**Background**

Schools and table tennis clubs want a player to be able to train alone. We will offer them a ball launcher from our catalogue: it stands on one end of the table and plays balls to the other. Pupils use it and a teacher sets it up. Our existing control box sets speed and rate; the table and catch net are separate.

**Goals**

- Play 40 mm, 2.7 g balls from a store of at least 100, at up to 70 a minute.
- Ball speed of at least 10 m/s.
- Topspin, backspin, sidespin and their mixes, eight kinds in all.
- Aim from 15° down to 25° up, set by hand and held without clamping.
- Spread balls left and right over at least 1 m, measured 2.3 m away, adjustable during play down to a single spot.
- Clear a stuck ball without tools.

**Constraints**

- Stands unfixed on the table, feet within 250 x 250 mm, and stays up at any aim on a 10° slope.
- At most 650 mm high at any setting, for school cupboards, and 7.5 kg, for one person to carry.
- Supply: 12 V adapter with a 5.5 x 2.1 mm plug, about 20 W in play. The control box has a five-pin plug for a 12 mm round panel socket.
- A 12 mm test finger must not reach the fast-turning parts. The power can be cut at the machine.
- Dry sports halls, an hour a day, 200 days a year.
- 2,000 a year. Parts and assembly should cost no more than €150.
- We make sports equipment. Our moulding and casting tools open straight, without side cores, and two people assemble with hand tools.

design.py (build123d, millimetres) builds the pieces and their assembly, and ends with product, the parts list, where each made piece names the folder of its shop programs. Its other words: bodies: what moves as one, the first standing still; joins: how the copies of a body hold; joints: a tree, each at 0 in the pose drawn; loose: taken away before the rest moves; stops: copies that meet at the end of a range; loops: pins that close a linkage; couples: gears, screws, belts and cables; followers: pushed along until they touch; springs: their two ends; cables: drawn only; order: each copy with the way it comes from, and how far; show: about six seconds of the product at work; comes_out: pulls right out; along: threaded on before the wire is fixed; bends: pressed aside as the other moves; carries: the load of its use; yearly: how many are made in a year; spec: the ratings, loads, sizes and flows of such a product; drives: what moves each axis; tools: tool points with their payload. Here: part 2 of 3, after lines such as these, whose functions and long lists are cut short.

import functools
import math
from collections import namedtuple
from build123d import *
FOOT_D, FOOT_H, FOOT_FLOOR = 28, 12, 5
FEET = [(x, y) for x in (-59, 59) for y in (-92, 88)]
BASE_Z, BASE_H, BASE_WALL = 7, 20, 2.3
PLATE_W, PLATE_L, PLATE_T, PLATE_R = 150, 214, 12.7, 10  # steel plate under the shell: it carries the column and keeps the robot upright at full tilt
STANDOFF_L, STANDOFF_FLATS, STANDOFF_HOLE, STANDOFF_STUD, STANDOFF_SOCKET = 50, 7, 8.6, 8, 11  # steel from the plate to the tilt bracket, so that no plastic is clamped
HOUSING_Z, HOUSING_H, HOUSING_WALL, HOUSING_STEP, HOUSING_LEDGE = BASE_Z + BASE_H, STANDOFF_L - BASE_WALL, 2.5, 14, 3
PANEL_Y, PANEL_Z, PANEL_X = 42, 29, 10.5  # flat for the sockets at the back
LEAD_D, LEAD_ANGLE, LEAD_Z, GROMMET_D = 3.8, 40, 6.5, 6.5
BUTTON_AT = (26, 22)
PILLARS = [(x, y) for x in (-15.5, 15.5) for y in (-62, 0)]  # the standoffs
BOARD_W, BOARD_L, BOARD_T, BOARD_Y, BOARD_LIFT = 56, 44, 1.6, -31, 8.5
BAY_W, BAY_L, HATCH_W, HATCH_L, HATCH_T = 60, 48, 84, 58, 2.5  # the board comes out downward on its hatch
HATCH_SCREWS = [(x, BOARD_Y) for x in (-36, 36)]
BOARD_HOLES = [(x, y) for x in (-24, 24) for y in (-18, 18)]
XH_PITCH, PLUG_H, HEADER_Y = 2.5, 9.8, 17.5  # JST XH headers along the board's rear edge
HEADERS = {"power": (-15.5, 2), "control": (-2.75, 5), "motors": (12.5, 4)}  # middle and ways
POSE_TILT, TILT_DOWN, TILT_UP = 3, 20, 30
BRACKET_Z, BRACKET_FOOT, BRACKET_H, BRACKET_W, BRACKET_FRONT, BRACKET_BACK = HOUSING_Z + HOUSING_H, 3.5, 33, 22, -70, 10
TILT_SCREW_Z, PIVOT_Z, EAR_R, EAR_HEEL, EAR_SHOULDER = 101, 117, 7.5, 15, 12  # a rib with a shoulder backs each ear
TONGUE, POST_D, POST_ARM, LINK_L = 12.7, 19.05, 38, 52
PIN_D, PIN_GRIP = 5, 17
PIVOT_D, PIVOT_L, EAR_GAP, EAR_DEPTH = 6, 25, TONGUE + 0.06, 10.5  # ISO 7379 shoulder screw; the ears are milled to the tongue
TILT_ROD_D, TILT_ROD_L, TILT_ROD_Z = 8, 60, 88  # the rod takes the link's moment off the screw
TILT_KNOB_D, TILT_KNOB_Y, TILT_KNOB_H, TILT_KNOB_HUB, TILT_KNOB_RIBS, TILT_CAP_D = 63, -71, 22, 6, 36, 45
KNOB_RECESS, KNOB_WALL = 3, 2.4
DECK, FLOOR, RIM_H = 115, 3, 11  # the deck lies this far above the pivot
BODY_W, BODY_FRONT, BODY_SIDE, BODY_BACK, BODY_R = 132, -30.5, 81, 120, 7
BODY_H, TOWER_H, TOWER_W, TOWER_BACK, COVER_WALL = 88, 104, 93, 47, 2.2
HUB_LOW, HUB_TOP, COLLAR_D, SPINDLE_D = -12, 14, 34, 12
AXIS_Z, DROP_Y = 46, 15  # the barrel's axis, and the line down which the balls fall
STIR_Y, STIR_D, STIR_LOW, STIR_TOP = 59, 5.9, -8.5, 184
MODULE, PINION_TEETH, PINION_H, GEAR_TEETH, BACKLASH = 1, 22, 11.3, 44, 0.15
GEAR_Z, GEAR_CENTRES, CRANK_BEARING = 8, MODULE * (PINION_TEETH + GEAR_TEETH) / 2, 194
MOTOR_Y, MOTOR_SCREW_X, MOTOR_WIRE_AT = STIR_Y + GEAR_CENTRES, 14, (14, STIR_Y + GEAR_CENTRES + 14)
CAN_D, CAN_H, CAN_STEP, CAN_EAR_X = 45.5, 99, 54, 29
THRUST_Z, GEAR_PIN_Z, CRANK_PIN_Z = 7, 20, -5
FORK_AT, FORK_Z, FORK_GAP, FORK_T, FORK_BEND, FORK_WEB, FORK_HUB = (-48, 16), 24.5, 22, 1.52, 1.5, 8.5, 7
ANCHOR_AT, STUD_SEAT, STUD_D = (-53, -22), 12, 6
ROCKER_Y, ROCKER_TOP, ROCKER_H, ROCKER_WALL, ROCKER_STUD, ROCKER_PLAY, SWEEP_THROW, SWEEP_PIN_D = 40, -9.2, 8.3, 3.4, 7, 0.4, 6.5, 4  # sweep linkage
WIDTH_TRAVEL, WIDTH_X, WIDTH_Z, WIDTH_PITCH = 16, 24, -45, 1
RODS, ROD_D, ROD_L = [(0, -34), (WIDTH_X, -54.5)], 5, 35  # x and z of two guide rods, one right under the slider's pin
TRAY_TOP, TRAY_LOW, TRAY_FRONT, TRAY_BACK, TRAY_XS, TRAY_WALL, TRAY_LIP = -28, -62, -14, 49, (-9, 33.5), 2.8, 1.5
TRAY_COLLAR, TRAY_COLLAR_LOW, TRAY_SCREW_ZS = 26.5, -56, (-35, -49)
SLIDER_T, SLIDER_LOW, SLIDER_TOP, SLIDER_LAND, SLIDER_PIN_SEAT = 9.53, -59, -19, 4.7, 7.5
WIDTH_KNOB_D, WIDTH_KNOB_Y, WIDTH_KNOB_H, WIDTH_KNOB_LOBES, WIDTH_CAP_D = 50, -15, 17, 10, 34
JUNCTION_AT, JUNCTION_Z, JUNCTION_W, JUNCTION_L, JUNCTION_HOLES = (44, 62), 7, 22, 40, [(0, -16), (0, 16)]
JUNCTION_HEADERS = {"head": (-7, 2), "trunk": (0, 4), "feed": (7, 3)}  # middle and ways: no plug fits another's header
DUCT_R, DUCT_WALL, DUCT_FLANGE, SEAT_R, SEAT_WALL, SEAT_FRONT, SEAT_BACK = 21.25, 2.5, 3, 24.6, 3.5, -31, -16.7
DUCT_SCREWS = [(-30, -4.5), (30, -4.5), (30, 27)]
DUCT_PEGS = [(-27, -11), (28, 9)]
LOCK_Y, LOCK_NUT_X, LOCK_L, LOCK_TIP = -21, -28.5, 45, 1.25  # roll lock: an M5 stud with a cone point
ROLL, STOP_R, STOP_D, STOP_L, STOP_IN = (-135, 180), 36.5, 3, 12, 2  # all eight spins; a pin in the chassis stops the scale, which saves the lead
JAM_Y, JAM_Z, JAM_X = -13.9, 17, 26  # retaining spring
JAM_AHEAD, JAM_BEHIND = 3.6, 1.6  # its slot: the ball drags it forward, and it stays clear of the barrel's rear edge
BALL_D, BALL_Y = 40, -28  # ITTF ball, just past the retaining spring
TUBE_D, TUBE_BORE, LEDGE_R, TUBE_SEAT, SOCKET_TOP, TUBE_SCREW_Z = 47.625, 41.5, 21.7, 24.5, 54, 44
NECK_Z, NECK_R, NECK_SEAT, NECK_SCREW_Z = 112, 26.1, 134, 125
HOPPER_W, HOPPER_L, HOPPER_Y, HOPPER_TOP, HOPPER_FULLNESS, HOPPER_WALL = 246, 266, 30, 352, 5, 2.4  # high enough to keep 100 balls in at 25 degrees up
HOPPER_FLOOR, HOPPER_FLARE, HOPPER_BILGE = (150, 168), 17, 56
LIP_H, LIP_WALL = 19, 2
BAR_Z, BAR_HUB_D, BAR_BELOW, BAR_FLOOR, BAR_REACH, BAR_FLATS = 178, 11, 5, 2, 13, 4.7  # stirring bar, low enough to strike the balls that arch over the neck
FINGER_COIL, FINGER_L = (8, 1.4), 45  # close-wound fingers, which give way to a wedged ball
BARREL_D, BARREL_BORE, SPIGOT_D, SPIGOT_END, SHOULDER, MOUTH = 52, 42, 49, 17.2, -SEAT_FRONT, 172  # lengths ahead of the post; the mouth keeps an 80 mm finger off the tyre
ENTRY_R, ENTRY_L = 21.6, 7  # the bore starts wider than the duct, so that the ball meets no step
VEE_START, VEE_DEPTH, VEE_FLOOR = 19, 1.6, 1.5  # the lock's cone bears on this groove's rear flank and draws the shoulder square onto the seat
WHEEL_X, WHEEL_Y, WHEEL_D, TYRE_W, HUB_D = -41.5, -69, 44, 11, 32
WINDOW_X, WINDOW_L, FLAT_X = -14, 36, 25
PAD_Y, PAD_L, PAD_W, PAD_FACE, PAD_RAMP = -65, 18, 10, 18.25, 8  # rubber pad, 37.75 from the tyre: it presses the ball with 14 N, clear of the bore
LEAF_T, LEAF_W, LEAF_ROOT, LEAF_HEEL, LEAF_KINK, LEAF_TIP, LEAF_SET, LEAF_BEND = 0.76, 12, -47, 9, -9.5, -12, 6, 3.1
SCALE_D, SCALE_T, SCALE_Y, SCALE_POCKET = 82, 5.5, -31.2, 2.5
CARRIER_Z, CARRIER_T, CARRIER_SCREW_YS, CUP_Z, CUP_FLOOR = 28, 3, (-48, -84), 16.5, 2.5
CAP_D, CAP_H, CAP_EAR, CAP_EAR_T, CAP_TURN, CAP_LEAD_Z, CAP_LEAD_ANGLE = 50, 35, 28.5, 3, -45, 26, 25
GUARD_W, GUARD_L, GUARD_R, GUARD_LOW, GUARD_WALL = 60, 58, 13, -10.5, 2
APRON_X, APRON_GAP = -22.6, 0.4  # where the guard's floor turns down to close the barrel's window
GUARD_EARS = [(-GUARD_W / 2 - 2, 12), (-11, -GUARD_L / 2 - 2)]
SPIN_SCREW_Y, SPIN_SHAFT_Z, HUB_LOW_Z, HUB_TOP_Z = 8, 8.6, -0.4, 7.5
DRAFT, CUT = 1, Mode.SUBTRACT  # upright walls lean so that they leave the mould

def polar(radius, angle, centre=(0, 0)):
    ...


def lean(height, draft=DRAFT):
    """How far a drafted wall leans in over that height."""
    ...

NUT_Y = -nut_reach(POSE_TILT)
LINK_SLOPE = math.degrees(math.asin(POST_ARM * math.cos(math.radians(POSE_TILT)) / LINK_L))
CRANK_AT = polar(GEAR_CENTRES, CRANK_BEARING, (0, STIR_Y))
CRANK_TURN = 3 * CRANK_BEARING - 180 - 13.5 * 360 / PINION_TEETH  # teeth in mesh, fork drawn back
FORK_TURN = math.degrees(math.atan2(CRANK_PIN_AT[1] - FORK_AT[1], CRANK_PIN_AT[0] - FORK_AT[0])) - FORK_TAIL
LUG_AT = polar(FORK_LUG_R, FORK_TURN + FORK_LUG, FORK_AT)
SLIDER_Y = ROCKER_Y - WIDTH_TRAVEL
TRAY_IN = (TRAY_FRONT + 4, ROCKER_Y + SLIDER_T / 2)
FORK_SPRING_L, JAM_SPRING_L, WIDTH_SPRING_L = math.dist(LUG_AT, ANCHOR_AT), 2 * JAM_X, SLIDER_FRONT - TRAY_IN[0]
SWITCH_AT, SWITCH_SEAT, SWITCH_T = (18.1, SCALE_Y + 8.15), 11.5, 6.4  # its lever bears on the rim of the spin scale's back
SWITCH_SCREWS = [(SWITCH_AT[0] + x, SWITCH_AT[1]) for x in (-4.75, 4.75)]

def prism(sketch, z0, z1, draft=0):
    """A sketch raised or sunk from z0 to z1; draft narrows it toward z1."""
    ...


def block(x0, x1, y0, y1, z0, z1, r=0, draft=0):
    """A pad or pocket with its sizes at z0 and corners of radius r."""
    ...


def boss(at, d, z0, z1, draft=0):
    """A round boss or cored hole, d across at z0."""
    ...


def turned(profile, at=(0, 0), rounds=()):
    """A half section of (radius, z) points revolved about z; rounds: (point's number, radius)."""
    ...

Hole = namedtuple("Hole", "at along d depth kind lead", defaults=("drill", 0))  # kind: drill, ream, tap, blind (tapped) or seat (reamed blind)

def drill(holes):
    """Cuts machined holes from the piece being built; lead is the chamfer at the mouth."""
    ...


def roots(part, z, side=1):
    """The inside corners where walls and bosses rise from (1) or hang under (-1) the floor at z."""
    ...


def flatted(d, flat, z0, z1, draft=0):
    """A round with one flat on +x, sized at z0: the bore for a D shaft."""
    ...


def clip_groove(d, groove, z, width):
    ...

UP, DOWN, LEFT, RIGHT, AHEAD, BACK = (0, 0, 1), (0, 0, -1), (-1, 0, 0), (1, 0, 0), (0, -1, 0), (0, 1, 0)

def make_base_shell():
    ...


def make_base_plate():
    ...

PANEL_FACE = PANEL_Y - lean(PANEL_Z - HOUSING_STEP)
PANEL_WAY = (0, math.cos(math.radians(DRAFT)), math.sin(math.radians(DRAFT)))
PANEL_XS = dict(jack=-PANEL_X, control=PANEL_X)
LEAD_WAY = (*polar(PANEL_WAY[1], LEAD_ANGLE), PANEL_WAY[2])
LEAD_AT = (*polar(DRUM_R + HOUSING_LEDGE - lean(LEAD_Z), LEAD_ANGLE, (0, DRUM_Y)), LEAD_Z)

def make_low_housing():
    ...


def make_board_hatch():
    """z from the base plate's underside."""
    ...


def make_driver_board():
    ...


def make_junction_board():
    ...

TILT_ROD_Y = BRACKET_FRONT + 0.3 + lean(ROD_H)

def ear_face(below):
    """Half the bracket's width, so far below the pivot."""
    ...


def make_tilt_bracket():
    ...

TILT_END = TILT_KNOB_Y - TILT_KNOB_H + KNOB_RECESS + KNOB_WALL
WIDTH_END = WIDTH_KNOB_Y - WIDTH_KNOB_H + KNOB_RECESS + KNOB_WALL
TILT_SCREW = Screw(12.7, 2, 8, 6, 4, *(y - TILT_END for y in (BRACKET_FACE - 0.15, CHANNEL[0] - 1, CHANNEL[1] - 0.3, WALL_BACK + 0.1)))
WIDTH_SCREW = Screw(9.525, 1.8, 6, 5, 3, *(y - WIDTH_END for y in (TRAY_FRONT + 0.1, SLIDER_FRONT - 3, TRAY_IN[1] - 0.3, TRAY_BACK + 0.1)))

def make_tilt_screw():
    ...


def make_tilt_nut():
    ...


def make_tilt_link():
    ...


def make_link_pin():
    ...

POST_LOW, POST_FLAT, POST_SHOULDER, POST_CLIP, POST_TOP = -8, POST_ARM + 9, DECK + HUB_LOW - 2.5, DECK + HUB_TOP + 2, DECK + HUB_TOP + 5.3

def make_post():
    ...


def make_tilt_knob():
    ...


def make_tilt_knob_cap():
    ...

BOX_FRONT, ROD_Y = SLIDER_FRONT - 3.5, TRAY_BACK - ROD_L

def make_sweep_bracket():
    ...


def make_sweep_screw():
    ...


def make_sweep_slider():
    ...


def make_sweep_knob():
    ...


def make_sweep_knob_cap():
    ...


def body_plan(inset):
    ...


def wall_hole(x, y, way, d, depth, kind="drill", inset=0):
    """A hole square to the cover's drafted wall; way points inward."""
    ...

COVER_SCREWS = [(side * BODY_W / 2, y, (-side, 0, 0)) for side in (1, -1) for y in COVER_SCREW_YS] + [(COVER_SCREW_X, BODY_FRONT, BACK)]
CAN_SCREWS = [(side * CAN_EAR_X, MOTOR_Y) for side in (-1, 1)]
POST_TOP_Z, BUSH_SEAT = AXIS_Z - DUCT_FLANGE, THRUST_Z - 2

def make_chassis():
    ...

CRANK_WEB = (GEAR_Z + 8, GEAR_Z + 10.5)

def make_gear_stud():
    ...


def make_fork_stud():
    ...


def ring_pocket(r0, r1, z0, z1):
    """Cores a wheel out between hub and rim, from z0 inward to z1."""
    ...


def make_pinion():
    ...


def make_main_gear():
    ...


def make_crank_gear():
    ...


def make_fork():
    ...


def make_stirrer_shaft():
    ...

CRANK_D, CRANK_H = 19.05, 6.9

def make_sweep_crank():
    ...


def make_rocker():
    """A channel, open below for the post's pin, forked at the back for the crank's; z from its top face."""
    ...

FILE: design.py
def make_motor_cover():
    """z from the chassis' underside."""
    r, w, s = CAN_D / 2, 1.8, lean(1, 0.65)
    outer = [(r, 0), (r - CAN_STEP * s, -CAN_STEP), (r - CAN_STEP * s - 0.4, -CAN_STEP), (r - CAN_H * s - 0.4, -CAN_H), (0, -CAN_H)]
    with BuildPart() as cover:
        add(turned([*outer, (0, w - CAN_H), (r - w - CAN_H * s - 0.2, w - CAN_H), (r - w, 0)], rounds=[(3, 1.5), (6, 0.6)]))
        with BuildSketch():
            SlotCenterToCenter(2 * CAN_EAR_X, 10)
            Circle(r - 1, mode=CUT)
            with Locations((-CAN_EAR_X, 0), (CAN_EAR_X, 0)):
                Circle(1.7, mode=CUT)
        extrude(amount=-2.5)
        with BuildSketch(Plane.XY.offset(-CAN_H)):  # vents in the floor
            with GridLocations(6, 0, 5, 1):
                SlotOverall(22, 2.5, rotation=90)
        extrude(amount=w, mode=CUT)
    return cover.part


BAR_SEAT = STIR_TOP - BAR_Z


def make_stirring_bar():
    """A hub on the shaft's two flats, with a stub for each finger; z from the stubs."""
    stub = FINGER_COIL[0] / 2 - FINGER_COIL[1] + 0.1  # the finger is wound on, and its coils close on the stub
    with BuildSketch() as socket:
        Circle(STIR_D / 2 + 0.2)
        Rectangle(BAR_FLATS + 0.4, BAR_HUB_D, mode=Mode.INTERSECT)
    with BuildPart() as bar:
        add([boss((0, 0), BAR_HUB_D, 0, z, DRAFT) for z in (-BAR_BELOW, BAR_SEAT + BAR_FLOOR)])
        add(Rot(0, 90, 0) * turned([(0, -BAR_REACH), (stub - 0.6, -BAR_REACH), (stub, 1 - BAR_REACH), (stub, BAR_REACH - 1), (stub - 0.6, BAR_REACH), (0, BAR_REACH)]))
        add(prism(socket.sketch, -BAR_BELOW, BAR_SEAT, 0.6), mode=CUT)
        add(boss((0, 0), 3.4, BAR_SEAT - 1, BAR_SEAT + BAR_FLOOR + 1), mode=CUT)
    return bar.part


# ---- Ball duct
def half_round(r, y0, y1, side):
    """Half a cylinder along y, above (1) or below (-1) the split, with drafted ends."""
    whole = Solid.make_cylinder(r, y1 - y0 + 2, Plane((0, y0 - 1, 0), x_dir=RIGHT, z_dir=BACK))
    return whole & block(-r - 5, r + 5, y0, y1, 0, side * (r + 1), draft=0.6)


def duct_flange():
    with BuildSketch() as flange:
        Polygon((-37.5, -27.2), (37.5, -27.2), (37.5, 1), (36, 33), (11, 33), (11, 1), (-37.5, 1), align=None)
        fillet(flange.vertices().filter_by(lambda v: abs(v.X) > 30), 3)
    return flange.sketch


def duct_half(side):
    """What both halves share: flange, barrel seat and the lock nut's housing."""
    add(prism(duct_flange(), 0, side * DUCT_FLANGE))
    add(half_round(SEAT_R + SEAT_WALL, SEAT_FRONT - 1, SEAT_BACK + DUCT_WALL, side) & block(-40, 40, SEAT_FRONT, 0, -40, 40))  # its front is flat, for the barrel's shoulder
    add(block(-37, -22, LOCK_Y - 6.2, LOCK_Y + 6.2, 0, side * 7, 2, DRAFT))


def duct_bores(side):
    """The barrel's seat, the lock's pocket and the screw holes."""
    lock = Plane((LOCK_NUT_X, LOCK_Y, 0), x_dir=UP, z_dir=LEFT).location
    with BuildSketch() as pocket:
        RegularPolygon(4.1, 6, major_radius=False)  # for an M5 nut
    return [half_round(SEAT_R, SEAT_FRONT - 2, SEAT_BACK, side), lock * prism(pocket.sketch, -0.2, 4.7), lock * boss((0, 0), 5.4, -8, 12),
            *[boss(at, 4.5, -DUCT_FLANGE, DUCT_FLANGE) for at in DUCT_SCREWS]]


def trough(r, y0):
    """A round along y with a domed end, in which the fallen ball lies."""
    return Plane((0, 0, 0), x_dir=UP, z_dir=BACK).location * turned([(0, y0), (r, y0), (r, DROP_Y + r - 0.5), (0, DROP_Y + r - 0.5)], rounds=[(2, r - 1)])


def lower_duct_room():
    return [trough(DUCT_R, SEAT_BACK - 2), *duct_bores(-1)]


def make_lower_duct():
    with BuildPart() as duct:
        duct_half(-1)
        add(trough(DUCT_R + DUCT_WALL, SEAT_BACK) & block(-40, 40, -40, 60, 0, -40))
        for cut in lower_duct_room():
            add(cut, mode=CUT)
        add([boss(at, 2.5, 0, 2) for at in DUCT_PEGS])
    return duct.part


SOCKET_R, SOCKET_WALL = TUBE_D / 2 + 0.12, 3.3
SOCKET_FACE = SOCKET_R + SOCKET_WALL - lean(TUBE_SCREW_Z, 0.6)
UPPER_DUCT_HOLES = [Hole((SOCKET_FACE, DROP_Y, TUBE_SCREW_Z), LEFT, 3.4, 3.5)]
JAM_SEAT = JAM_Z - 3


def upper_duct_room():
    """All that is open from below."""
    fork_way = block(-40, 10, 1.2, 50, -1, 6, draft=DRAFT)
    drop = turned([(0, -1), (SOCKET_R + 0.25, -1), (SOCKET_R + 0.05, TUBE_SEAT - DUCT_WALL), (LEDGE_R, TUBE_SEAT - DUCT_WALL), (LEDGE_R, TUBE_SEAT), (0, TUBE_SEAT)], (0, DROP_Y))
    return [drop, half_round(DUCT_R, SEAT_BACK - 2, DROP_Y, 1), *duct_bores(1), fork_way, *[boss(at, 2.7, -1, 2.3) for at in DUCT_PEGS]]


def jam_slot():
    """The retaining spring lies in it."""
    flare = lean(30 - JAM_SEAT, 0.6)
    return block(-31, 31, JAM_Y - JAM_AHEAD - flare, JAM_Y + JAM_BEHIND + flare, 30, JAM_SEAT, draft=0.6)


def upper_duct_moulding():
    with BuildPart() as duct:
        duct_half(1)
        add(half_round(DUCT_R + DUCT_WALL, SEAT_BACK, DROP_Y, 1))
        add(boss((0, DROP_Y), 2 * (SOCKET_R + SOCKET_WALL), 0, SOCKET_TOP, 0.6))
        add([boss((side * JAM_X, JAM_Y), 7.4, 0, JAM_SEAT, DRAFT) for side in (-1, 1)])
        for cut in upper_duct_room():
            add(cut, mode=CUT)
        add(turned([(0, TUBE_SEAT), (SOCKET_R, TUBE_SEAT), (SOCKET_R + 0.32, SOCKET_TOP + 1), (0, SOCKET_TOP + 1)], (0, DROP_Y)), mode=CUT)
        add(jam_slot(), mode=CUT)
        add([boss((side * JAM_X, JAM_Y), 3, JAM_SEAT + 0.1, JAM_SEAT - 8) for side in (-1, 1)], mode=CUT)
    return duct.part


def make_upper_duct():
    with BuildPart() as duct:
        add(upper_duct_moulding())
        drill(UPPER_DUCT_HOLES)
    return duct.part


TUBE_Z = AXIS_Z + TUBE_SEAT
TUBE_L, TUBE_LEAD = NECK_SEAT - TUBE_Z, 1.2
TUBE_HOLES = [Hole((TUBE_D / 2, 0, TUBE_SCREW_Z - TUBE_SEAT), LEFT, 3, 3.5, "tap"), Hole((-TUBE_D / 2, 0, NECK_SCREW_Z - TUBE_Z), RIGHT, 3, 3.5, "tap")]


def make_neck_tube():
    r, b = TUBE_D / 2, TUBE_BORE / 2
    with BuildPart() as tube:
        add(turned([(b, 0), (r - 0.6, 0), (r, 0.6), (r, TUBE_L - 0.6), (r - 0.6, TUBE_L), (b + TUBE_LEAD, TUBE_L), (b, TUBE_L - TUBE_LEAD)]))
        drill(TUBE_HOLES)
    return tube.part


# ---- Cover and hopper
NOTCH_R = SEAT_R + SEAT_WALL + 0.5
COVER_HOLES = [wall_hole(x, y, way, 3.4, COVER_WALL + 0.3) for x, y, way in COVER_SCREWS] + [Hole((lean(AXIS_Z) - BODY_W / 2, LOCK_Y, AXIS_Z), RIGHT, 6.5, COVER_WALL + 0.5)]


def cover_body(inset, z0):
    x = TOWER_W / 2 - inset
    with BuildSketch() as tower:
        Polygon((-x, BODY_FRONT + inset), (x, BODY_FRONT + inset), (x, TOWER_BACK + 2 - inset), (-x, TOWER_BACK + 2 - inset), align=None)
        fillet(tower.vertices().group_by(Axis.Y)[-1], 30 - inset)
        fillet(tower.vertices().group_by(Axis.Y)[0], BODY_R - inset)
    with BuildPart() as body:
        for plan, h in ((body_plan(inset), BODY_H), (tower.sketch, TOWER_H)):
            mass = prism(plan, z0, h - inset, DRAFT)
            add(mass.fillet(3.5 - inset, mass.edges().group_by(Axis.Z)[-1]))
    return body.part


def cover_notch(y0, y1):
    """The opening for the barrel, which runs out at the cover's lower edge."""
    with BuildSketch() as notch:
        with Locations((0, AXIS_Z)):
            Circle(NOTCH_R)
        Polygon((-NOTCH_R - 0.9, -2), (NOTCH_R + 0.9, -2), polar(NOTCH_R, DRAFT, (0, AXIS_Z)), polar(NOTCH_R, 180 - DRAFT, (0, AXIS_Z)), align=None)
    return Plane.XZ.location * prism(notch.sketch, -y1, -y0)


def spin_index():
    """The tick that the spin scale is read against"""
    return block(-0.9, 0.9, BODY_FRONT - 2, BODY_FRONT + 2.5, TOWER_H + 1, AXIS_Z + SCALE_D / 2 + 1, draft=DRAFT)


def cover_moulding():
    with BuildPart() as cover:
        add(cover_body(0, 0))
        add(cover_body(COVER_WALL, -0.01), mode=CUT)
        add(cover_notch(BODY_FRONT - 2, BODY_FRONT + 6), mode=CUT)
        add(boss((0, DROP_Y), TUBE_D + 1, TOWER_H - 4, TOWER_H + 1), mode=CUT)
        add(boss((0, STIR_Y), 11.4, BODY_H - 1, BODY_H - 4, DRAFT))  # the stirrer's upper bearing
        add(boss((0, STIR_Y), 7.3, BODY_H - 8, BODY_H + 1), mode=CUT)
        add(spin_index(), mode=CUT)
    return cover.part


def make_cover():
    with BuildPart() as cover:
        add(cover_moulding())
        drill(COVER_HOLES)
    return cover.part


def hopper_ring(reach, z, inset=0):
    """The hopper's plan at a half width: round at the neck, a full superellipse at the wall."""
    s = min(max((reach - NECK_R - 1) / (HOPPER_W / 2 - NECK_R - 4), 0), 1)
    s = s * s * (3 - 2 * s)
    a, b, n, y = reach, reach + s * (HOPPER_L - HOPPER_W) / 2, 2 + s * (HOPPER_FULLNESS - 2), DROP_Y + s * (HOPPER_Y - DROP_Y)
    points = []
    for k in range(48):
        u, v = polar(1, 90 + 7.5 * k)
        f = (abs(u) ** n + abs(v) ** n) ** (-1 / n)
        normal = Vector(math.copysign(abs(u) ** (n - 1), u) / a, math.copysign(abs(v) ** (n - 1), v) / b).normalized()
        points.append(Vector(a * u * f, y + b * v * f, z) - normal * inset)
    return Wire([Edge.make_spline(points, periodic=True, parameters=list(range(49)))])


@functools.cache
def hopper_body(wall):
    """The bowl's outside, or with a wall the room in it."""
    with BuildLine() as side:
        FilletPolyline((NECK_R, NECK_Z), (NECK_R + 0.4, HOPPER_FLOOR[0]), (HOPPER_W / 2 - 3.2, HOPPER_FLOOR[1]), (HOPPER_W / 2, HOPPER_TOP), radius=[HOPPER_FLARE, HOPPER_BILGE])
    line, rings = side.wire(), []
    start = (NECK_SEAT + 4 - NECK_Z) / line.length if wall else 0
    for k in range(58):
        t = start + (1 - start) * k / 57
        p, way = line.position_at(t), line.tangent_at(t)
        rings.append(hopper_ring(p.X, p.Y + wall * way.X + (k == 57) * bool(wall), wall * way.Y))
    return Solid.make_loft(rings)


NECK_FACE = NECK_R + 0.15
HOPPER_HOLES = [Hole((-NECK_FACE, DROP_Y, NECK_SCREW_Z), RIGHT, 3.4, 3)]


def hopper_cuts():
    """The socket for the neck tube, the slit in it, and the stirrer's hole."""
    r, b = SOCKET_R, LEDGE_R
    socket = turned([(0, NECK_Z - 1), (r + 0.28, NECK_Z - 1), (r, NECK_SEAT), (b, NECK_SEAT), (b, NECK_SEAT + 1.5), (r, NECK_SEAT + 4.2), (r, NECK_SEAT + 5), (0, NECK_SEAT + 5)], (0, DROP_Y))
    return [socket, block(20, 30, DROP_Y - 1.2, DROP_Y + 1.2, NECK_Z - 1, NECK_Z + 6, draft=2), boss((0, STIR_Y), STIR_D + 3, HOPPER_FLOOR[0] - 8, HOPPER_FLOOR[1])]


@functools.cache
def hopper_moulding():
    with BuildPart() as hopper:
        add(hopper_body(0))
        add(hopper_body(HOPPER_WALL), mode=CUT)
        add(hopper_cuts(), mode=CUT)
    return hopper.part


def make_hopper():
    with BuildPart() as hopper:
        add(hopper_moulding())
        drill(HOPPER_HOLES)
    return hopper.part


def rim_band(*rows):
    """A body on the hopper's top outline through rows of (inset, height above the hopper's edge)."""
    return Solid.make_loft([hopper_ring(HOPPER_W / 2, z, inset) for inset, z in rows], ruled=True)


def make_rim():
    w, low, lip = LIP_WALL, LIP_WALL - LIP_H, HOPPER_WALL + 0.1
    with BuildPart() as rim:
        add(rim_band((-w - 0.3, low), (-w - 0.05, 0), (-w + 0.2, 1), (-w + 0.9, 1.7), (0, w)))
        add(rim_band((-0.25, low - 1), (-0.05, 0)), mode=CUT)
        add(rim_band((lip + 0.06, -6), (lip, 0)))
        add(rim_band((lip + w - 0.2, -7), (lip + w - 0.3, 1), (lip + w - 1.3, w + 0.1)), mode=CUT)
    return rim.part


# ---- Head
BARREL_HOLES = [Hole((0, BARREL_D / 2, -y), AHEAD, 3, 6, "tap") for y in CARRIER_SCREW_YS]
BARREL_SIDE_HOLES = [Hole((FLAT_X, 0, -LEAF_ROOT), LEFT, 3, 5, "tap")]
FLAT_END, SLOT_L, SLOT_W, SLOT_R = 0.5 - LEAF_TIP - PAD_Y, PAD_L + 0.8, PAD_W + 0.8, 3.2


def spigot(depth=VEE_DEPTH):
    """From the barrel's rear end to its shoulder, with the lock's groove."""
    s, end = SPIGOT_D / 2, VEE_START + 2 * VEE_DEPTH + VEE_FLOOR
    return [(s - 0.5, SPIGOT_END), (s, SPIGOT_END + 0.5), (s, VEE_START), (s - depth, VEE_START + depth), (s - depth, end - depth), (s, end), (s, SHOULDER), (BARREL_D / 2, SHOULDER)]


def make_barrel():
    """z runs forward from the post's axis; the wheel is on -x and the carrier on +y."""
    r, b = BARREL_D / 2, BARREL_BORE / 2
    with BuildPart() as barrel:
        add(turned([(ENTRY_R, SPIGOT_END), *spigot(), (r, MOUTH - 1), (r - 1, MOUTH), (b + 0.8, MOUTH), (b, MOUTH - 0.8), (b, SPIGOT_END + ENTRY_L)]))
        add(block(-r - 1, WINDOW_X, -r, r, -WHEEL_Y - WINDOW_L / 2, -WHEEL_Y + WINDOW_L / 2), mode=CUT)
        add(block(FLAT_X, r + 1, -r, r, SHOULDER - 1, FLAT_END), mode=CUT)
        with BuildSketch(Plane((0, 0, -PAD_Y), x_dir=UP, z_dir=RIGHT)):
            RectangleRounded(SLOT_L, SLOT_W, SLOT_R)
        extrude(amount=r, mode=CUT)
        drill(BARREL_HOLES + BARREL_SIDE_HOLES)
    return barrel.part


def make_spin_scale():
    """The stop pin runs in its hollow back, between two ribs."""
    r, b = SCALE_D / 2, BARREL_D / 2
    with BuildPart() as scale_ring:
        add(turned([(b - 2, 0), (r, 0), (r - 0.1, SCALE_T - 2), (r - 2, SCALE_T - 1), (b + 3, SCALE_T - 1), (b + 2.5, SCALE_T), (b - 2, SCALE_T)]))
        ring_pocket(b + 2.5, r - 1.8, -0.1, SCALE_POCKET)
        for roll, y in zip(ROLL, (-STOP_D / 2 - 2, STOP_D / 2)):
            add(Rot(0, 0, roll - 90) * block(b + 1.5, r - 1, y, y + 2, SCALE_POCKET, 0, draft=DRAFT))
        add(flatted(BARREL_D + 0.36, FLAT_X + 0.18, 0, SCALE_T, 0.7), mode=CUT)
        with BuildSketch(Plane.XY.offset(SCALE_T - 1.5)):  # a tick for each kind of spin
            with PolarLocations(r - 7, 8):
                Rectangle(8, 1.2)
        extrude(amount=1, mode=CUT)
    return scale_ring.part


def leaf_outline():
    """x runs rearward from the pad's screw."""
    with BuildSketch() as leaf:
        with Locations((LEAF_TIP, 0)):
            RectangleRounded(LEAF_ROOT + LEAF_HEEL - PAD_Y - LEAF_TIP, LEAF_W, 1, align=(Align.MIN, Align.CENTER))
        with Locations((0, 0), (LEAF_ROOT - PAD_Y, 0)):
            Circle(1.65, mode=CUT)
    return leaf.sketch


def make_pad_spring():
    """Its tip is turned down onto the barrel, which preloads the pad."""
    kink = (LEAF_KINK, LEAF_T / 2)
    with BuildPart() as leaf:
        with BuildSketch(Plane.XZ):
            with BuildLine():
                FilletPolyline(polar(5, 180 + LEAF_SET, kink), kink, (40, LEAF_T / 2), radius=LEAF_BEND + LEAF_T / 2)
                offset(amount=LEAF_T / 2)
            make_face()
        extrude(amount=LEAF_W, both=True)
        extrude(leaf_outline(), 2, both=True, mode=Mode.INTERSECT)
    return leaf.part


def make_pad():
    """z from the leaf; a long ramp leads the ball onto the face, so that the wheel can draw it in from rest."""
    h, wall, x = FLAT_X - PAD_FACE, FLAT_X - BARREL_BORE / 2, PAD_L / 2
    with BuildPart() as pad:
        with BuildSketch(Plane.XZ):
            Polygon((-x, 0), (-x, 0.7 - h), (0.7 - x, -h), (x - PAD_RAMP, -h), (x, -wall), (x, 0), align=None)
        extrude(amount=PAD_W, both=True)
        add(block(-x, x, -PAD_W / 2, PAD_W / 2, 0, -h - 1, 3), mode=Mode.INTERSECT)
        add(boss((0, 0), 4, 0, -4), mode=CUT)
    return pad.part


CAP_SCREWS = [polar(side * CAP_EAR, CAP_TURN) for side in (-1, 1)]
CARRIER_TOP = CARRIER_Z + CARRIER_T
CARRIER_HOLES = [Hole((*at, CARRIER_TOP), DOWN, 3, CARRIER_T, "tap") for at in CAP_SCREWS]


def carrier_casting():
    """About the wheel's axis."""
    barrel, y0, y1 = -WHEEL_X, min(CARRIER_SCREW_YS) - 7 - WHEEL_Y, max(CARRIER_SCREW_YS) + 8 - WHEEL_Y
    with BuildPart() as carrier:
        with BuildSketch(Plane.XY.offset(CARRIER_Z)):
            RectangleRounded(GUARD_W, GUARD_L, GUARD_R)
            with Locations(*GUARD_EARS):
                Circle(4.5)
            with Locations((0, y0)):
                RectangleRounded(barrel + 13, y1 - y0, 4, align=Align.MIN)
        extrude(amount=CARRIER_T)
        add(block(barrel - 10.5, barrel + 10.5, y0 + 1, y1 - 1, CARRIER_Z, 20, 3, 2))
        add(Solid.make_cylinder(BARREL_D / 2, 100, Plane((barrel, -50, 0), z_dir=BACK)), mode=CUT)
        add(boss((0, 0), 34.4, CARRIER_Z, CUP_Z, 1.5))
        fillet([e for e in roots(carrier.part, CARRIER_Z, -1) if e.is_closed], 1)
        add(turned([(CAP_D / 2 - 4.5, CARRIER_TOP), (CAP_D / 2 - 2.2, CARRIER_TOP), (CAP_D / 2 - 2.4, CARRIER_TOP + 1.5), (CAP_D / 2 - 4.3, CARRIER_TOP + 1.5)]))  # centres the cap
        add(boss((0, 0), 29.4, CARRIER_TOP + 0.1, CUP_Z + CUP_FLOOR, 3), mode=CUT)
        add(boss((0, 0), 10.4, CUP_Z + CUP_FLOOR + 0.1, CUP_Z - 0.1, 3), mode=CUT)  # 385 motor: 10 mm pilot, M2.5 at 16
        add([boss((0, side * SPIN_SCREW_Y), 3, CUP_Z + CUP_FLOOR + 0.1, CUP_Z - 0.1, 3) for side in (-1, 1)], mode=CUT)
        add([boss(at, 3.7, CARRIER_TOP + 0.1, CARRIER_Z - 3, 3) for at in GUARD_EARS + [(barrel, y - WHEEL_Y) for y in CARRIER_SCREW_YS]], mode=CUT)
    return carrier.part


def make_head_carrier():
    with BuildPart() as carrier:
        add(carrier_casting())
        drill(CARRIER_HOLES)
    return carrier.part


CAP_HOLES = [Hole((*polar(CAP_D / 2 - lean(CAP_LEAD_Z, 0.7), CAP_LEAD_ANGLE), CAP_LEAD_Z), (*polar(-1, CAP_LEAD_ANGLE), 0), GROMMET_D, 3)]


def cap_moulding():
    r, w, top = CAP_D / 2, 2, CAP_D / 2 - lean(CAP_H, 0.7)
    with BuildPart() as cap:
        add(turned([(r, 0), (top, CAP_H), (9.5, CAP_H), (8, CAP_H + 2), (0, CAP_H + 2), (0, CAP_H), (7, CAP_H), (8.5, CAP_H - w), (top - w, CAP_H - w), (r - w, 0)], rounds=[(1, 1.2), (8, 0.6)]))
        with BuildSketch():
            SlotCenterToCenter(2 * CAP_EAR, 7.5, rotation=CAP_TURN)
            Circle(r - 1, mode=CUT)
            with Locations(*CAP_SCREWS):
                Circle(1.7, mode=CUT)
        extrude(amount=CAP_EAR_T)
        with BuildSketch(Plane.XY.offset(CAP_H)):  # vents in the top
            with PolarLocations(16, 10):
                SlotOverall(10, 2.5)
        extrude(amount=-w, mode=CUT)
    return cap.part


def make_motor_cap():
    with BuildPart() as cap:
        add(cap_moulding())
        drill(CAP_HOLES)
    return cap.part


def guard_opening():
    """All that is left open toward the barrel."""
    return block(-WHEEL_X - BARREL_D / 2 - 1.2, 60, -50, 50, CARRIER_Z + 1, GUARD_LOW - 1, draft=DRAFT)


def guard_body(inset):
    x, y = GUARD_W / 2 - inset, GUARD_L / 2 - inset
    body = block(-x, x, -y, y, CARRIER_Z, GUARD_LOW + inset, GUARD_R - inset, DRAFT)
    return body.fillet(GUARD_WALL + 0.6 - inset, body.edges().group_by(Axis.Z)[0])


def apron(top=0):
    """The floor runs on into the barrel's window, outside the ball's way, so that no finger reaches the tyre; top raises its upper face."""
    w, knee, tip = GUARD_WALL, APRON_X - WHEEL_X, WINDOW_X - APRON_GAP - WHEEL_X
    high, drop, back = GUARD_LOW + w + top, tip - knee, w * math.tan(math.radians(22.5))
    with BuildSketch() as section:
        Polygon((knee - 7, GUARD_LOW), (knee - back, GUARD_LOW), (tip, GUARD_LOW - drop - back), (tip, high - drop), (knee, high), (knee - 7, high), align=None)
    return Plane.XZ.location * prism(section.sketch, APRON_GAP - WINDOW_L / 2, WINDOW_L / 2 - APRON_GAP)


def make_wheel_guard():
    with BuildPart() as guard:
        add(guard_body(0))
        add(guard_body(GUARD_WALL), mode=CUT)
        add(guard_opening(), mode=CUT)
        add(apron())
        for at in GUARD_EARS:
            add(boss(at, 6.6, CARRIER_Z, CARRIER_Z - 9, DRAFT))
            add(boss(at, 2.45, CARRIER_Z + 0.1, CARRIER_Z - 7.5, 0.5), mode=CUT)
    return guard.part


def make_wheel_hub():
    r, top = HUB_D / 2, HUB_TOP_Z
    with BuildPart() as hub:
        add(turned([(0, HUB_LOW_Z), (5.25, HUB_LOW_Z), (5.4, top - 2.2), (r - 2.3, top - 2.2), (r - 2.1, -top), (r - 0.16, -top), (r, TYRE_W / 2), (r + 1.5, TYRE_W / 2), (r + 1.5, top), (0, top)]))
        add(flatted(6.05, 2.5, HUB_LOW_Z - 1, top + 1), mode=CUT)
    return hub.part


def make_tyre():
    r, b, h = WHEEL_D / 2, HUB_D / 2 + 0.03, TYRE_W / 2
    with BuildPart() as tyre:
        add(turned([(b - 0.1, -h), (r, -h), (r, h), (b, h)], rounds=[(1, 0.8), (2, 0.8)]))
    return tyre.part


EXTENSION_LOW, EXTENSION_TOP, EXTENSION_R, EXTENSION_BORE, EXTENSION_FLAT, EXTENSION_THREAD = HUB_LOW_Z + 0.2, SPIN_SHAFT_Z + 7, 2.98, 2.28, 2.45, 5.1


def make_shaft_extension():
    """Pressed on until the motor's shaft meets the bore's floor, which sets the wheel's height."""
    r, low = EXTENSION_R, EXTENSION_LOW
    with BuildPart() as sleeve:
        add(turned([(0, low), (r - 0.3, low), (r, low + 0.3), (r, HUB_TOP_Z), (3.97, HUB_TOP_Z), (3.97, EXTENSION_TOP), (0, EXTENSION_TOP)]))
        add(block(EXTENSION_FLAT, 5, -5, 5, low - 1, HUB_TOP_Z), mode=CUT)
        drill([Hole((0, 0, low), UP, 3, EXTENSION_THREAD, "blind"), Hole((0, 0, EXTENSION_TOP), DOWN, EXTENSION_BORE, EXTENSION_TOP - SPIN_SHAFT_Z, lead=0.3)])
    return sleeve.part


def coil(outer, wire, length):
    with BuildPart() as spring:
        with BuildSketch():
            Circle(outer / 2)
            Circle(outer / 2 - wire, mode=CUT)
        extrude(amount=length)
    return spring.part


FORK_COIL, JAM_COIL, WIDTH_COIL = (7.2, 0.9), (2.5, 0.45), (8.4, 0.8)  # outside, wire


def make_fork_spring():
    return coil(*FORK_COIL, FORK_SPRING_L)


def make_retaining_spring():
    return coil(*JAM_COIL, JAM_SPRING_L)


def make_positioning_spring():
    return coil(*WIDTH_COIL, WIDTH_SPRING_L)


def make_stirring_finger():
    return coil(*FINGER_COIL, FINGER_L)


# ---- Bought parts
def pan_screw(d, length, head, high, point=0):
    r, tip = d / 2, point or 0.12 * d
    with BuildPart() as screw:
        add(turned([(0, -length), (0.3 if point else r - tip, -length), (r, tip - length), (r, 0), (head / 2, 0), (head / 2, 0.45 * high), (0.29 * head, high), (0, high)]))
        with BuildSketch(Plane.XY.offset(high)):
            Rectangle(0.5 * head, 0.2 * d)
            Rectangle(0.2 * d, 0.5 * head)
        extrude(amount=-0.55 * high, mode=CUT)
    return screw.part


def iso7045(d, length):
    return pan_screw(d, length, *{2.5: (5, 2.1), 3: (5.6, 2.4), 4: (8, 3.1)}[d])


def tapping(d, length):
    return pan_screw(d, length, *{2.9: (5.5, 2.4), 3.5: (6.6, 2.9)}[d], point=0.8 * d)


def iso4762(d, length):
    head, key, r = {3: (5.5, 2.5), 4: (7, 3), 5: (8.5, 4)}[d] + (d / 2,)
    with BuildPart() as screw:
        add(turned([(0, -length), (0.76 * r, -length), (r, 0.12 * d - length), (r, 0), (head / 2, 0), (head / 2, 0.9 * d), (0.45 * head, d), (0, d)]))
        with BuildSketch(Plane.XY.offset(d)):
            RegularPolygon(key / 2, 6, major_radius=False)
        extrude(amount=-0.55 * d, mode=CUT)
    return screw.part


def hex_nut(d, flats, high, collar=0):
    with BuildPart() as nut:
        with BuildSketch():
            RegularPolygon(flats / 2, 6, major_radius=False)
        extrude(amount=high)
        if collar:
            add(boss((0, 0), flats - 0.5, high, high + collar, 20))
        add(boss((0, 0), d, -1, high + collar + 1), mode=CUT)
    return nut.part


def shoulder_screw():
    """ISO 7379, 6 x 25 with M5."""
    r, end = PIVOT_D / 2 - 0.015, -PIVOT_L - 9.5
    with BuildPart() as screw:
        add(turned([(0, end), (1.9, end), (2.5, end + 0.6), (2.5, -PIVOT_L), (r, -PIVOT_L), (r, 0), (5, 0), (5, 4), (4.5, 4.5), (0, 4.5)]))
        with BuildSketch(Plane.XY.offset(4.5)):
            RegularPolygon(1.5, 6, major_radius=False)
        extrude(amount=-2.5, mode=CUT)
    return screw.part


def disc_spring(high):
    """DIN 2093 B 12.5, 0.85 high when free; z from its inner edge."""
    with BuildPart() as disc:
        add(turned([(3.1, 0), (6.25, high - 0.5), (6.25, high), (3.1, 0.5)]))
    return disc.part


def standoff():
    with BuildPart() as pillar:
        with BuildSketch():
            RegularPolygon(STANDOFF_FLATS / 2, 6, major_radius=False)
        extrude(amount=STANDOFF_L)
        add(turned([(0, -STANDOFF_STUD), (1.5, -STANDOFF_STUD), (2, 0.5 - STANDOFF_STUD), (2, 0), (0, 0)]))
        drill([Hole((0, 0, STANDOFF_L), DOWN, 4, STANDOFF_SOCKET, "blind", 0.3)])
    return pillar.part


def washer(bore, outer, t):
    return coil(outer, (outer - bore) / 2, t)


def insert_m3():
    with BuildPart() as insert:
        add(turned([(1.5, 0), (2, 0), (2, -4), (1.5, -4)]))
    return insert.part


def e_clip(groove, outer, t):
    with BuildPart() as clip:
        with BuildSketch():
            Circle(outer / 2)
            Circle(groove / 2, mode=CUT)
            Rectangle(outer, 0.8 * groove, align=(Align.MIN, Align.CENTER), mode=CUT)
        extrude(amount=t)
    return clip.part


def dowel(d, length):
    r, c = d / 2, d / 10
    with BuildPart() as pin:
        add(turned([(0, 0), (r - c, 0), (r, c), (r, length - c), (r - c, length), (0, length)]))
    return pin.part


def anchor_pin():
    """DIN 1469 grooved pin, 3 x 12, with a neck for a spring's hook; z from the neck."""
    with BuildPart() as pin:
        add(turned([(0, -10), (1.2, -10), (1.5, -9.5), *clip_groove(3, 1.5, -0.5, 1), (1.5, 2), (0, 2)]))
    return pin.part


def bush(bore, outer, flange, length, lip=1.5):
    """A flanged bush; z from the flange's seat."""
    with BuildPart() as sleeve:
        add(turned([(bore / 2, lip), (flange / 2, lip), (flange / 2, 0), (outer / 2, 0), (outer / 2, lip + 0.4 - length), (outer / 2 - 0.4, lip - length), (bore / 2, lip - length)]))
    return sleeve.part


def clip_bearing():
    """A slit plastic bush that snaps into a 7.2 hole in a wall of 4."""
    with BuildPart() as sleeve:
        add(turned([(3, 0.6), (5.5, 0.6), (5.5, 0), (3.6, 0), (3.6, -4.2), (3.95, -4.2), (3.55, -4.8), (3, -4.8)]))
        add(block(0, 6, -1.1, 1.1, -5, 1), mode=CUT)
    return sleeve.part


def push_on_washer():
    with BuildPart() as ring:
        add(turned([(7.6, 0), (7.6, 0.3), (4.5, 0.3), (2.97, 1.3), (2.97, 0.95), (4.4, 0)]))
    return ring.part


def grommet(wall, hole=GROMMET_D):
    bore, r = LEAD_D / 2 + 0.05, hole / 2
    with BuildPart() as ring:
        add(turned([(bore, 1.5), (r + 1.2, 1.5), (r + 1.2, 0), (r, 0), (r, -wall), (r + 0.7, -wall), (r, -wall - 1.5), (bore, -wall - 1.5)]))
    return ring.part


def rubber_foot():
    with BuildPart() as foot:
        add(turned([(2.2, FOOT_H), (FOOT_D / 2, FOOT_H), (FOOT_D / 2 - 2, 0), (5, 0), (4.5, FOOT_H - FOOT_FLOOR), (2.2, FOOT_H - FOOT_FLOOR)], rounds=[(2, 2)]))
    return foot.part


def hand_screw(d, length, head, high, lobes, tip):
    with BuildPart() as screw:
        add(turned([(0, -length), (tip / 2, -length), (d / 2, (d - tip) / 2 - length), (d / 2, 0), (0.35 * head, 0), (0.35 * head, 0.3 * high), (head / 2, 0.35 * high), (head / 2, high), (0, high)], rounds=[(7, 1)]))
        add([boss(polar(head / 2 + head / lobes / 2, 360 * k / lobes), 2 * head / lobes, 0.2 * high, high + 1) for k in range(lobes)], mode=CUT)
    return screw.part


def motor_case(profile, shaft, screws, screw_d, tabs, end):
    """z from the mounting face toward the shaft; two solder tabs stand at the back."""
    with BuildPart() as case:
        add(turned(profile))
        add(boss((0, 0), shaft + 0.1, -8, 10), mode=CUT)
        add([boss(at, screw_d, 0, -5) for at in screws], mode=CUT)
        add([block(x - 0.25, x + 0.25, -1.4, 1.4, end, end - 5) for x in (-tabs, tabs)])
    return case.part


FEED_END, FEED_TABS, SPIN_END, SPIN_TABS = -80, 13, -38, 10


def feed_motor():
    return motor_case([(0, 6), (6, 6), (6, 0), (18.5, 0), (18.5, -28), (17.9, -28), (17.9, FEED_END), (6.5, FEED_END), (6.5, FEED_END - 4), (0, FEED_END - 4)], 6, [(-MOTOR_SCREW_X, 0), (MOTOR_SCREW_X, 0)], 3, FEED_TABS, FEED_END)


def feed_shaft():
    with BuildPart() as shaft:
        add(boss((0, 0), 6, -7.9, 21))
        add(block(2.5, 4, -4, 4, GEAR_Z, 22), mode=CUT)
    return shaft.part


def wheel_motor():
    return motor_case([(0, 2.6), (5, 2.6), (5, 0), (13.85, 0), (13.85, SPIN_END), (5, SPIN_END), (5, SPIN_END - 3), (0, SPIN_END - 3)], 2.3, [(0, -SPIN_SCREW_Y), (0, SPIN_SCREW_Y)], 2.5, SPIN_TABS, SPIN_END)

def panel_socket(d, flange, thread, body, mouth, tabs):
    """z from the panel's face."""
    with BuildPart() as socket:
        add(turned([(mouth / 2, 2), (flange / 2, 2), (flange / 2, 0), (d / 2, 0), (d / 2, -thread), (body / 2, -thread), (body / 2, -thread - 1), (0, -thread - 1), (0, 1), (1, 1), (1, -6), (mouth / 2, -6)]))
        add([boss(polar(body / 2 - 1, 360 * k / tabs), 1.2, -thread - 1, -thread - 5) for k in range(tabs)])
    return socket.part


def stop_button():
    with BuildPart() as button:
        add(turned([(0, 8), (2, 8), (2, 3), (3.5, 3), (3.5, -HOUSING_WALL), (4.75, -HOUSING_WALL), (4.75, -14), (0, -14)]))
        add([block(x - 0.75, x + 0.75, -0.3, 0.3, -14, -19.1) for x in (-2.25, 2.25)])
    return button.part


def head_switch():
    """z from its screws toward the lever, which is drawn pressed."""
    with BuildPart() as switch:
        add(block(-9.9, 9.9, -SWITCH_T / 2, SWITCH_T / 2, -2.9, 7.3))
        add([block(-8, -7.5, -1.8, 1.8, 7.3, 7.8), block(-3, -1.8, -0.6, 0.6, 7.3, 7.8)])
        add(block(-8, 9.5, -1.8, 1.8, 7.8, 8.1))
        add([block(x - 0.25, x + 0.25, -1.6, 1.6, -2.9, -6.8) for x in (-8, 0, 8)])
        add([Solid.make_cylinder(1.2, 8, Plane((x, -4, 0), z_dir=BACK)) for x in (-4.75, 4.75)], mode=CUT)
    return switch.part


def ball():
    with BuildPart() as shell:
        Sphere(BALL_D / 2)
    return shell.part


def xh_header(ways):
    x = (ways - 1) * XH_PITCH / 2 + 2.45
    with BuildPart() as header:
        add(block(-x, x, -2.9, 2.9, 0, 7))
        add([block(0.8 - x, x - 0.8, -2.1, 2.1, 2, 8), block(-1, 1, -3, 0, 3, 8)], mode=CUT)
    return header.part


def xh_plug(ways):
    x = (ways - 1) * XH_PITCH / 2 + 1.62
    with BuildPart() as plug:
        add([block(-x, x, -2.12, 2.12, 2, PLUG_H), block(-0.95, 0.95, -2.8, 0, 3.2, 8)])
    return plug.part


POST = Pos(0, 0, PIVOT_Z) * Rot(-POSE_TILT, 0, 0)
BODY = POST * Pos(0, 0, DECK)
HEAD = BODY * Pos(0, 0, AXIS_Z)
WHEEL = HEAD * Pos(WHEEL_X, WHEEL_Y, 0)
STIRRER = BODY * Pos(0, STIR_Y, 0)
BOARD = Pos(0, BOARD_Y, FOOT_H + BOARD_LIFT)
JUNCTION = BODY * Pos(*JUNCTION_AT, JUNCTION_Z)
LINK = Plane((0, NUT_Y, PIVOT_Z), x_dir=(0, *polar(1, LINK_SLOPE)), z_dir=RIGHT).location
FORWARD, REARWARD, FLIP = Rot(90, 0, 0), Rot(-90, 0, 0), Rot(180, 0, 0)


def facing(at, way):
    return Plane(at, z_dir=way).location


def panel(name, out=0):
    return Plane(Vector(PANEL_XS[name], PANEL_FACE, HOUSING_Z + PANEL_Z) + Vector(PANEL_WAY) * out, x_dir=UP, z_dir=PANEL_WAY).location


def point(frame, x, y, z):
    return [round(v, 3) for v in (frame * Pos(x, y, z)).position]


def way(frame, x, y, z):
    return [round(v, 5) for v in ((frame * Pos(x, y, z)).position - frame.position).normalized()]


if __name__ == "__main__":
    m3x5, m3x6, m3x8, m3x10, m4x8, m4x10, m4x12, m4x16 = (iso7045(*size) for size in ((3, 5), (3, 6), (3, 8), (3, 10), (4, 8), (4, 10), (4, 12), (4, 16)))
    m25x5, cap_screw, plastic_screw, thumb_screw = iso7045(2.5, 5), iso4762(4, 12), tapping(2.9, 9.5), hand_screw(3, 6, 12, 10, 12, 2)
    pillar, guide_rod, finger = standoff(), dowel(ROD_D, ROD_L), make_stirring_finger()
    foot, link_pin, clip4, clip5, sweep_pin, anchor = rubber_foot(), make_link_pin(), e_clip(4, 9, 0.7), e_clip(5, 11, 0.7), dowel(SWEEP_PIN_D, 14), anchor_pin()
    sweep_bush, lead_grommet, large_washer = bush(SPINDLE_D, 15, 18, 12), grommet(HOUSING_WALL + 0.15), washer(3.2, 9, 0.8)
    link_pins = [Pos(PIN_GRIP / 2, NUT_Y, PIVOT_Z) * Rot(0, -90, 0), POST * Pos(PIN_GRIP / 2, 0, POST_ARM) * Rot(0, -90, 0)]
    tilt_knob = Pos(0, TILT_KNOB_Y, TILT_SCREW_Z) * FORWARD
    sweep_knob = BODY * Pos(WIDTH_X, WIDTH_KNOB_Y, WIDTH_Z) * FORWARD
    tilt_tail = Pos(0, TILT_END + TILT_SCREW.end, TILT_SCREW_Z) * REARWARD
    sweep_tail = BODY * Pos(WIDTH_X, WIDTH_END + WIDTH_SCREW.end, WIDTH_Z) * REARWARD
    headers = {name: BOARD * Pos(x, HEADER_Y, BOARD_T) for name, (x, ways) in HEADERS.items()}
    junctions = {name: JUNCTION * Pos(0, y, BOARD_T) for name, (y, ways) in JUNCTION_HEADERS.items()}
    fork_spring_way = (Vector(*LUG_AT) - Vector(*ANCHOR_AT)).normalized()
    leaf = HEAD * Plane((FLAT_X, PAD_Y, 0), x_dir=BACK, z_dir=RIGHT).location
    pivot_nut = ear_face(6) + 1.6
    pivot_head = facing((pivot_nut - PIVOT_L, 0, PIVOT_Z), RIGHT)
    stack = PIVOT_L - pivot_nut - ear_face(3.1)  # two disc springs pinch the ears onto the tongue with 230 N, so that the tilt has friction and no play
    disc = disc_spring(stack / 2)
    assembly = Compound(children=[
        Pos(0, 0, FOOT_H) * make_base_plate(),  # Base plate-1
        *[Pos(*at) * foot for at in FEET],  # Foot
        *[Pos(*at, FOOT_H - FOOT_FLOOR) * FLIP * m4x12 for at in FEET],  # Foot screw
        *[Pos(*at, FOOT_H + PLATE_T) * pillar for at in PILLARS],  # Standoff
        Pos(0, 0, BASE_Z) * make_base_shell(),  # Base shell-1
        Pos(0, 0, FOOT_H) * make_board_hatch(),  # Board hatch-1
        *[Pos(*at, FOOT_H - HATCH_T) * FLIP * m4x8 for at in HATCH_SCREWS],  # Hatch screw
        BOARD * make_driver_board(),  # Driver board-1
        *[BOARD * Pos(*at, BOARD_T) * plastic_screw for at in BOARD_HOLES],  # Board screw
        headers["power"] * xh_header(2),  # Power header-1
        headers["control"] * xh_header(5),  # Control header-1
        headers["motors"] * xh_header(4),  # Motor header-1
        headers["power"] * xh_plug(2),  # Power plug-1
        headers["control"] * xh_plug(5),  # Control plug-1
        headers["motors"] * xh_plug(4),  # Motor plug-1
        Pos(0, 0, HOUSING_Z) * make_low_housing(),  # Low housing-1
        panel("jack") * panel_socket(8, 10, 8, 6.5, 5.7, 2),  # Power jack-1
        panel("jack", -HOUSING_WALL - 4) * hex_nut(8, 13, 4),  # Jack nut-1
        panel("control") * panel_socket(12, 15, 9, 9, 9.5, 5),  # Control socket-1
        panel("control", -HOUSING_WALL - 2.5) * hex_nut(12, 15, 2.5),  # Socket nut-1
        Pos(0, 0, HOUSING_Z) * facing(LEAD_AT, LEAD_WAY) * lead_grommet,  # Housing grommet-1
        Pos(*BUTTON_AT, BRACKET_Z) * stop_button(),  # Stop button-1
        Pos(*BUTTON_AT, BRACKET_Z) * hex_nut(7, 10, 1.8),  # Button nut-1
        Pos(0, 0, BRACKET_Z) * make_tilt_bracket(),  # Tilt bracket-1
        *[Pos(*at, BRACKET_Z + BRACKET_FOOT) * cap_screw for at in PILLARS],  # Bracket screw
        Pos(0, NUT_Y, TILT_SCREW_Z) * make_tilt_nut(),  # Tilt nut-1
        Pos(0, TILT_ROD_Y, TILT_ROD_Z) * REARWARD * dowel(TILT_ROD_D, TILT_ROD_L),  # Tilt guide rod-1
        Pos(0, TILT_END, TILT_SCREW_Z) * REARWARD * make_tilt_screw(),  # Tilt screw-1
        tilt_tail * washer(4.3, 9, 0.8),  # Tilt tail washer-1
        tilt_tail * Pos(0, 0, 0.8) * iso4762(4, 8),  # Tilt tail screw-1
        tilt_knob * make_tilt_knob(),  # Tilt knob-1
        tilt_knob * Pos(0, 0, TILT_KNOB_H - KNOB_RECESS) * make_tilt_knob_cap(),  # Tilt knob cap-1
        tilt_knob * Pos(0, 0, TILT_KNOB_H - KNOB_RECESS + 2.6) * m4x12,  # Tilt knob screw-1
        LINK * make_tilt_link(),  # Tilt link-1
        *[place * link_pin for place in link_pins],  # Link pin
        *[place * Pos(0, 0, PIN_GRIP + 0.05) * Rot(0, 0, 90) * clip4 for place in link_pins],  # Link clip
        POST * make_post(),  # Post-1
        pivot_head * FLIP * shoulder_screw(),  # Pivot bolt-1
        *[pivot_head * place * disc for place in (Pos(0, 0, 0), Pos(0, 0, stack) * FLIP)],  # Pivot spring
        facing((pivot_nut, 0, PIVOT_Z), LEFT) * washer(6.4, 12, 1.6),  # Pivot washer-1
        facing((pivot_nut, 0, PIVOT_Z), RIGHT) * hex_nut(5, 8, 4.7, 1.5),  # Pivot nut-1
        BODY * make_sweep_bracket(),  # Sweep bracket-1
        *[BODY * facing((lean(TRAY_TOP - z - 3, 0.8) - TRAY_COLLAR / 2, 0, z), LEFT) * m4x10 for z in TRAY_SCREW_ZS],  # Collar screw
        BODY * Pos(0, SLIDER_Y + SLIDER_T / 2, 0) * FORWARD * make_sweep_slider(),  # Sweep slider-1
        BODY * Pos(0, SLIDER_Y, SLIDER_TOP - SLIDER_PIN_SEAT) * sweep_pin,  # Slider pin-1
        *[BODY * Pos(x, ROD_Y, z) * REARWARD * guide_rod for x, z in RODS],  # Guide rod
        BODY * Pos(WIDTH_X, TRAY_IN[0], WIDTH_Z) * REARWARD * make_positioning_spring(),  # Positioning spring-1
        BODY * Pos(WIDTH_X, WIDTH_END, WIDTH_Z) * REARWARD * make_sweep_screw(),  # Sweep screw-1
        sweep_tail * large_washer,  # Sweep tail washer-1
        sweep_tail * Pos(0, 0, 0.8) * iso4762(3, 8),  # Sweep tail screw-1
        sweep_knob * make_sweep_knob(),  # Sweep knob-1
        sweep_knob * Pos(0, 0, WIDTH_KNOB_H - KNOB_RECESS) * make_sweep_knob_cap(),  # Sweep knob cap-1
        sweep_knob * Pos(0, 0, WIDTH_KNOB_H - KNOB_RECESS + 2.6) * iso7045(3, 12),  # Sweep knob screw-1
        POST * Pos(0, 0, POST_SHOULDER) * washer(12.1, 18, 1),  # Thrust washer-1
        POST * Pos(0, 0, POST_CLIP + 0.02) * Rot(0, 0, -90) * e_clip(9, 18.5, 1.1),  # Spindle clip-1
        BODY * make_chassis(),  # Chassis-1
        *[BODY * place * sweep_bush for place in (Pos(0, 0, HUB_TOP), Pos(0, 0, HUB_LOW) * FLIP)],  # Sweep bush
        STIRRER * Pos(0, 0, BUSH_SEAT) * bush(6, 10, 14, 6, 2),  # Stirrer bush-1
        STIRRER * Pos(0, 0, BODY_H) * Rot(0, 0, 90) * clip_bearing(),  # Clip bearing-1
        BODY * Pos(*CRANK_AT, THRUST_Z - 1) * make_gear_stud(),  # Gear stud-1
        BODY * Pos(*FORK_AT, STUD_SEAT) * make_fork_stud(),  # Fork stud-1
        BODY * Pos(*CRANK_AT, CRANK_WEB[1] + 0.3) * clip5,  # Stud clip-1
        BODY * Pos(*FORK_AT, FORK_Z + FORK_GAP + 2 * FORK_T + 0.55) * clip5,  # Stud clip-2
        BODY * Pos(*ANCHOR_AT, FORK_Z + FORK_T / 2) * anchor,  # Anchor pin-1
        *[HEAD * Pos(side * JAM_X, JAM_Y, JAM_Z) * anchor for side in (-1, 1)],  # Anchor pin
        BODY * Pos(0, MOTOR_Y, 0) * feed_motor(),  # Feed motor-1
        BODY * Pos(0, MOTOR_Y, 0) * feed_shaft(),  # Feed motor shaft-1
        *[BODY * Pos(side * MOTOR_SCREW_X, MOTOR_Y, FLOOR) * m3x6 for side in (-1, 1)],  # Feed motor screw
        BODY * Pos(0, MOTOR_Y, 0) * make_motor_cover(),  # Motor cover-1
        *[BODY * Pos(*at, -2.5) * FLIP * m3x8 for at in CAN_SCREWS],  # Motor cover screw
        BODY * Pos(0, MOTOR_Y, GEAR_Z) * make_pinion(),  # Pinion-1
        BODY * Pos(0, MOTOR_Y, GEAR_Z + PINION_H) * push_on_washer(),  # Pinion washer-1
        STIRRER * make_stirrer_shaft(),  # Stirrer shaft-1
        STIRRER * Pos(0, 0, THRUST_Z) * make_main_gear(),  # Main gear-1
        STIRRER * facing((-6, 0, GEAR_PIN_Z), RIGHT) * dowel(2, 12),  # Gear pin-1
        STIRRER * Pos(0, 0, STIR_LOW) * make_sweep_crank(),  # Sweep crank-1
        STIRRER * facing((-9, 0, CRANK_PIN_Z), RIGHT) * dowel(2, 18),  # Crank cross pin-1
        STIRRER * Pos(0, SWEEP_THROW, STIR_LOW + CRANK_H - 15) * sweep_pin,  # Crank pin-1
        STIRRER * Pos(0, 0, BAR_Z) * make_stirring_bar(),  # Stirring bar-1
        *[STIRRER * facing((side * BAR_HUB_D / 2, 0, BAR_Z), (side, 0, 0)) * finger for side in (-1, 1)],  # Stirring finger
        STIRRER * Pos(0, 0, STIR_TOP + BAR_FLOOR) * thumb_screw,  # Bar screw-1
        BODY * Pos(0, ROCKER_Y, ROCKER_TOP) * make_rocker(),  # Rocker-1
        BODY * Pos(0, ROCKER_Y, FLOOR + ROCKER_PLAY) * washer(4.3, 9, 0.8),  # Rocker washer-1
        BODY * Pos(0, ROCKER_Y, FLOOR + ROCKER_PLAY + 0.8) * tapping(3.5, 9.5),  # Rocker screw-1
        BODY * Pos(*CRANK_AT, GEAR_Z) * Rot(0, 0, CRANK_TURN) * make_crank_gear(),  # Crank gear-1
        BODY * Pos(*FORK_AT, FORK_Z) * Rot(0, 0, FORK_TURN) * make_fork(),  # Fork-1
        BODY * facing((*ANCHOR_AT, FORK_Z + FORK_T / 2), fork_spring_way) * make_fork_spring(),  # Fork spring-1
        JUNCTION * make_junction_board(),  # Junction board-1
        junctions["head"] * xh_header(2),  # Head header-1
        junctions["trunk"] * xh_header(4),  # Trunk header-1
        junctions["feed"] * xh_header(3),  # Feed header-1
        junctions["head"] * xh_plug(2),  # Head plug-1
        junctions["trunk"] * xh_plug(4),  # Trunk plug-1
        junctions["feed"] * xh_plug(3),  # Feed plug-1
        *[JUNCTION * Pos(*at, BOARD_T) * m3x8 for at in JUNCTION_HOLES],  # Terminal screw
        BODY * Pos(*SWITCH_AT, SWITCH_SEAT + SWITCH_T / 2) * FORWARD * head_switch(),  # Head switch-1
        *[BODY * Pos(*at, SWITCH_SEAT + SWITCH_T) * pan_screw(2, 10, 4, 1.6) for at in SWITCH_SCREWS],  # Switch screw
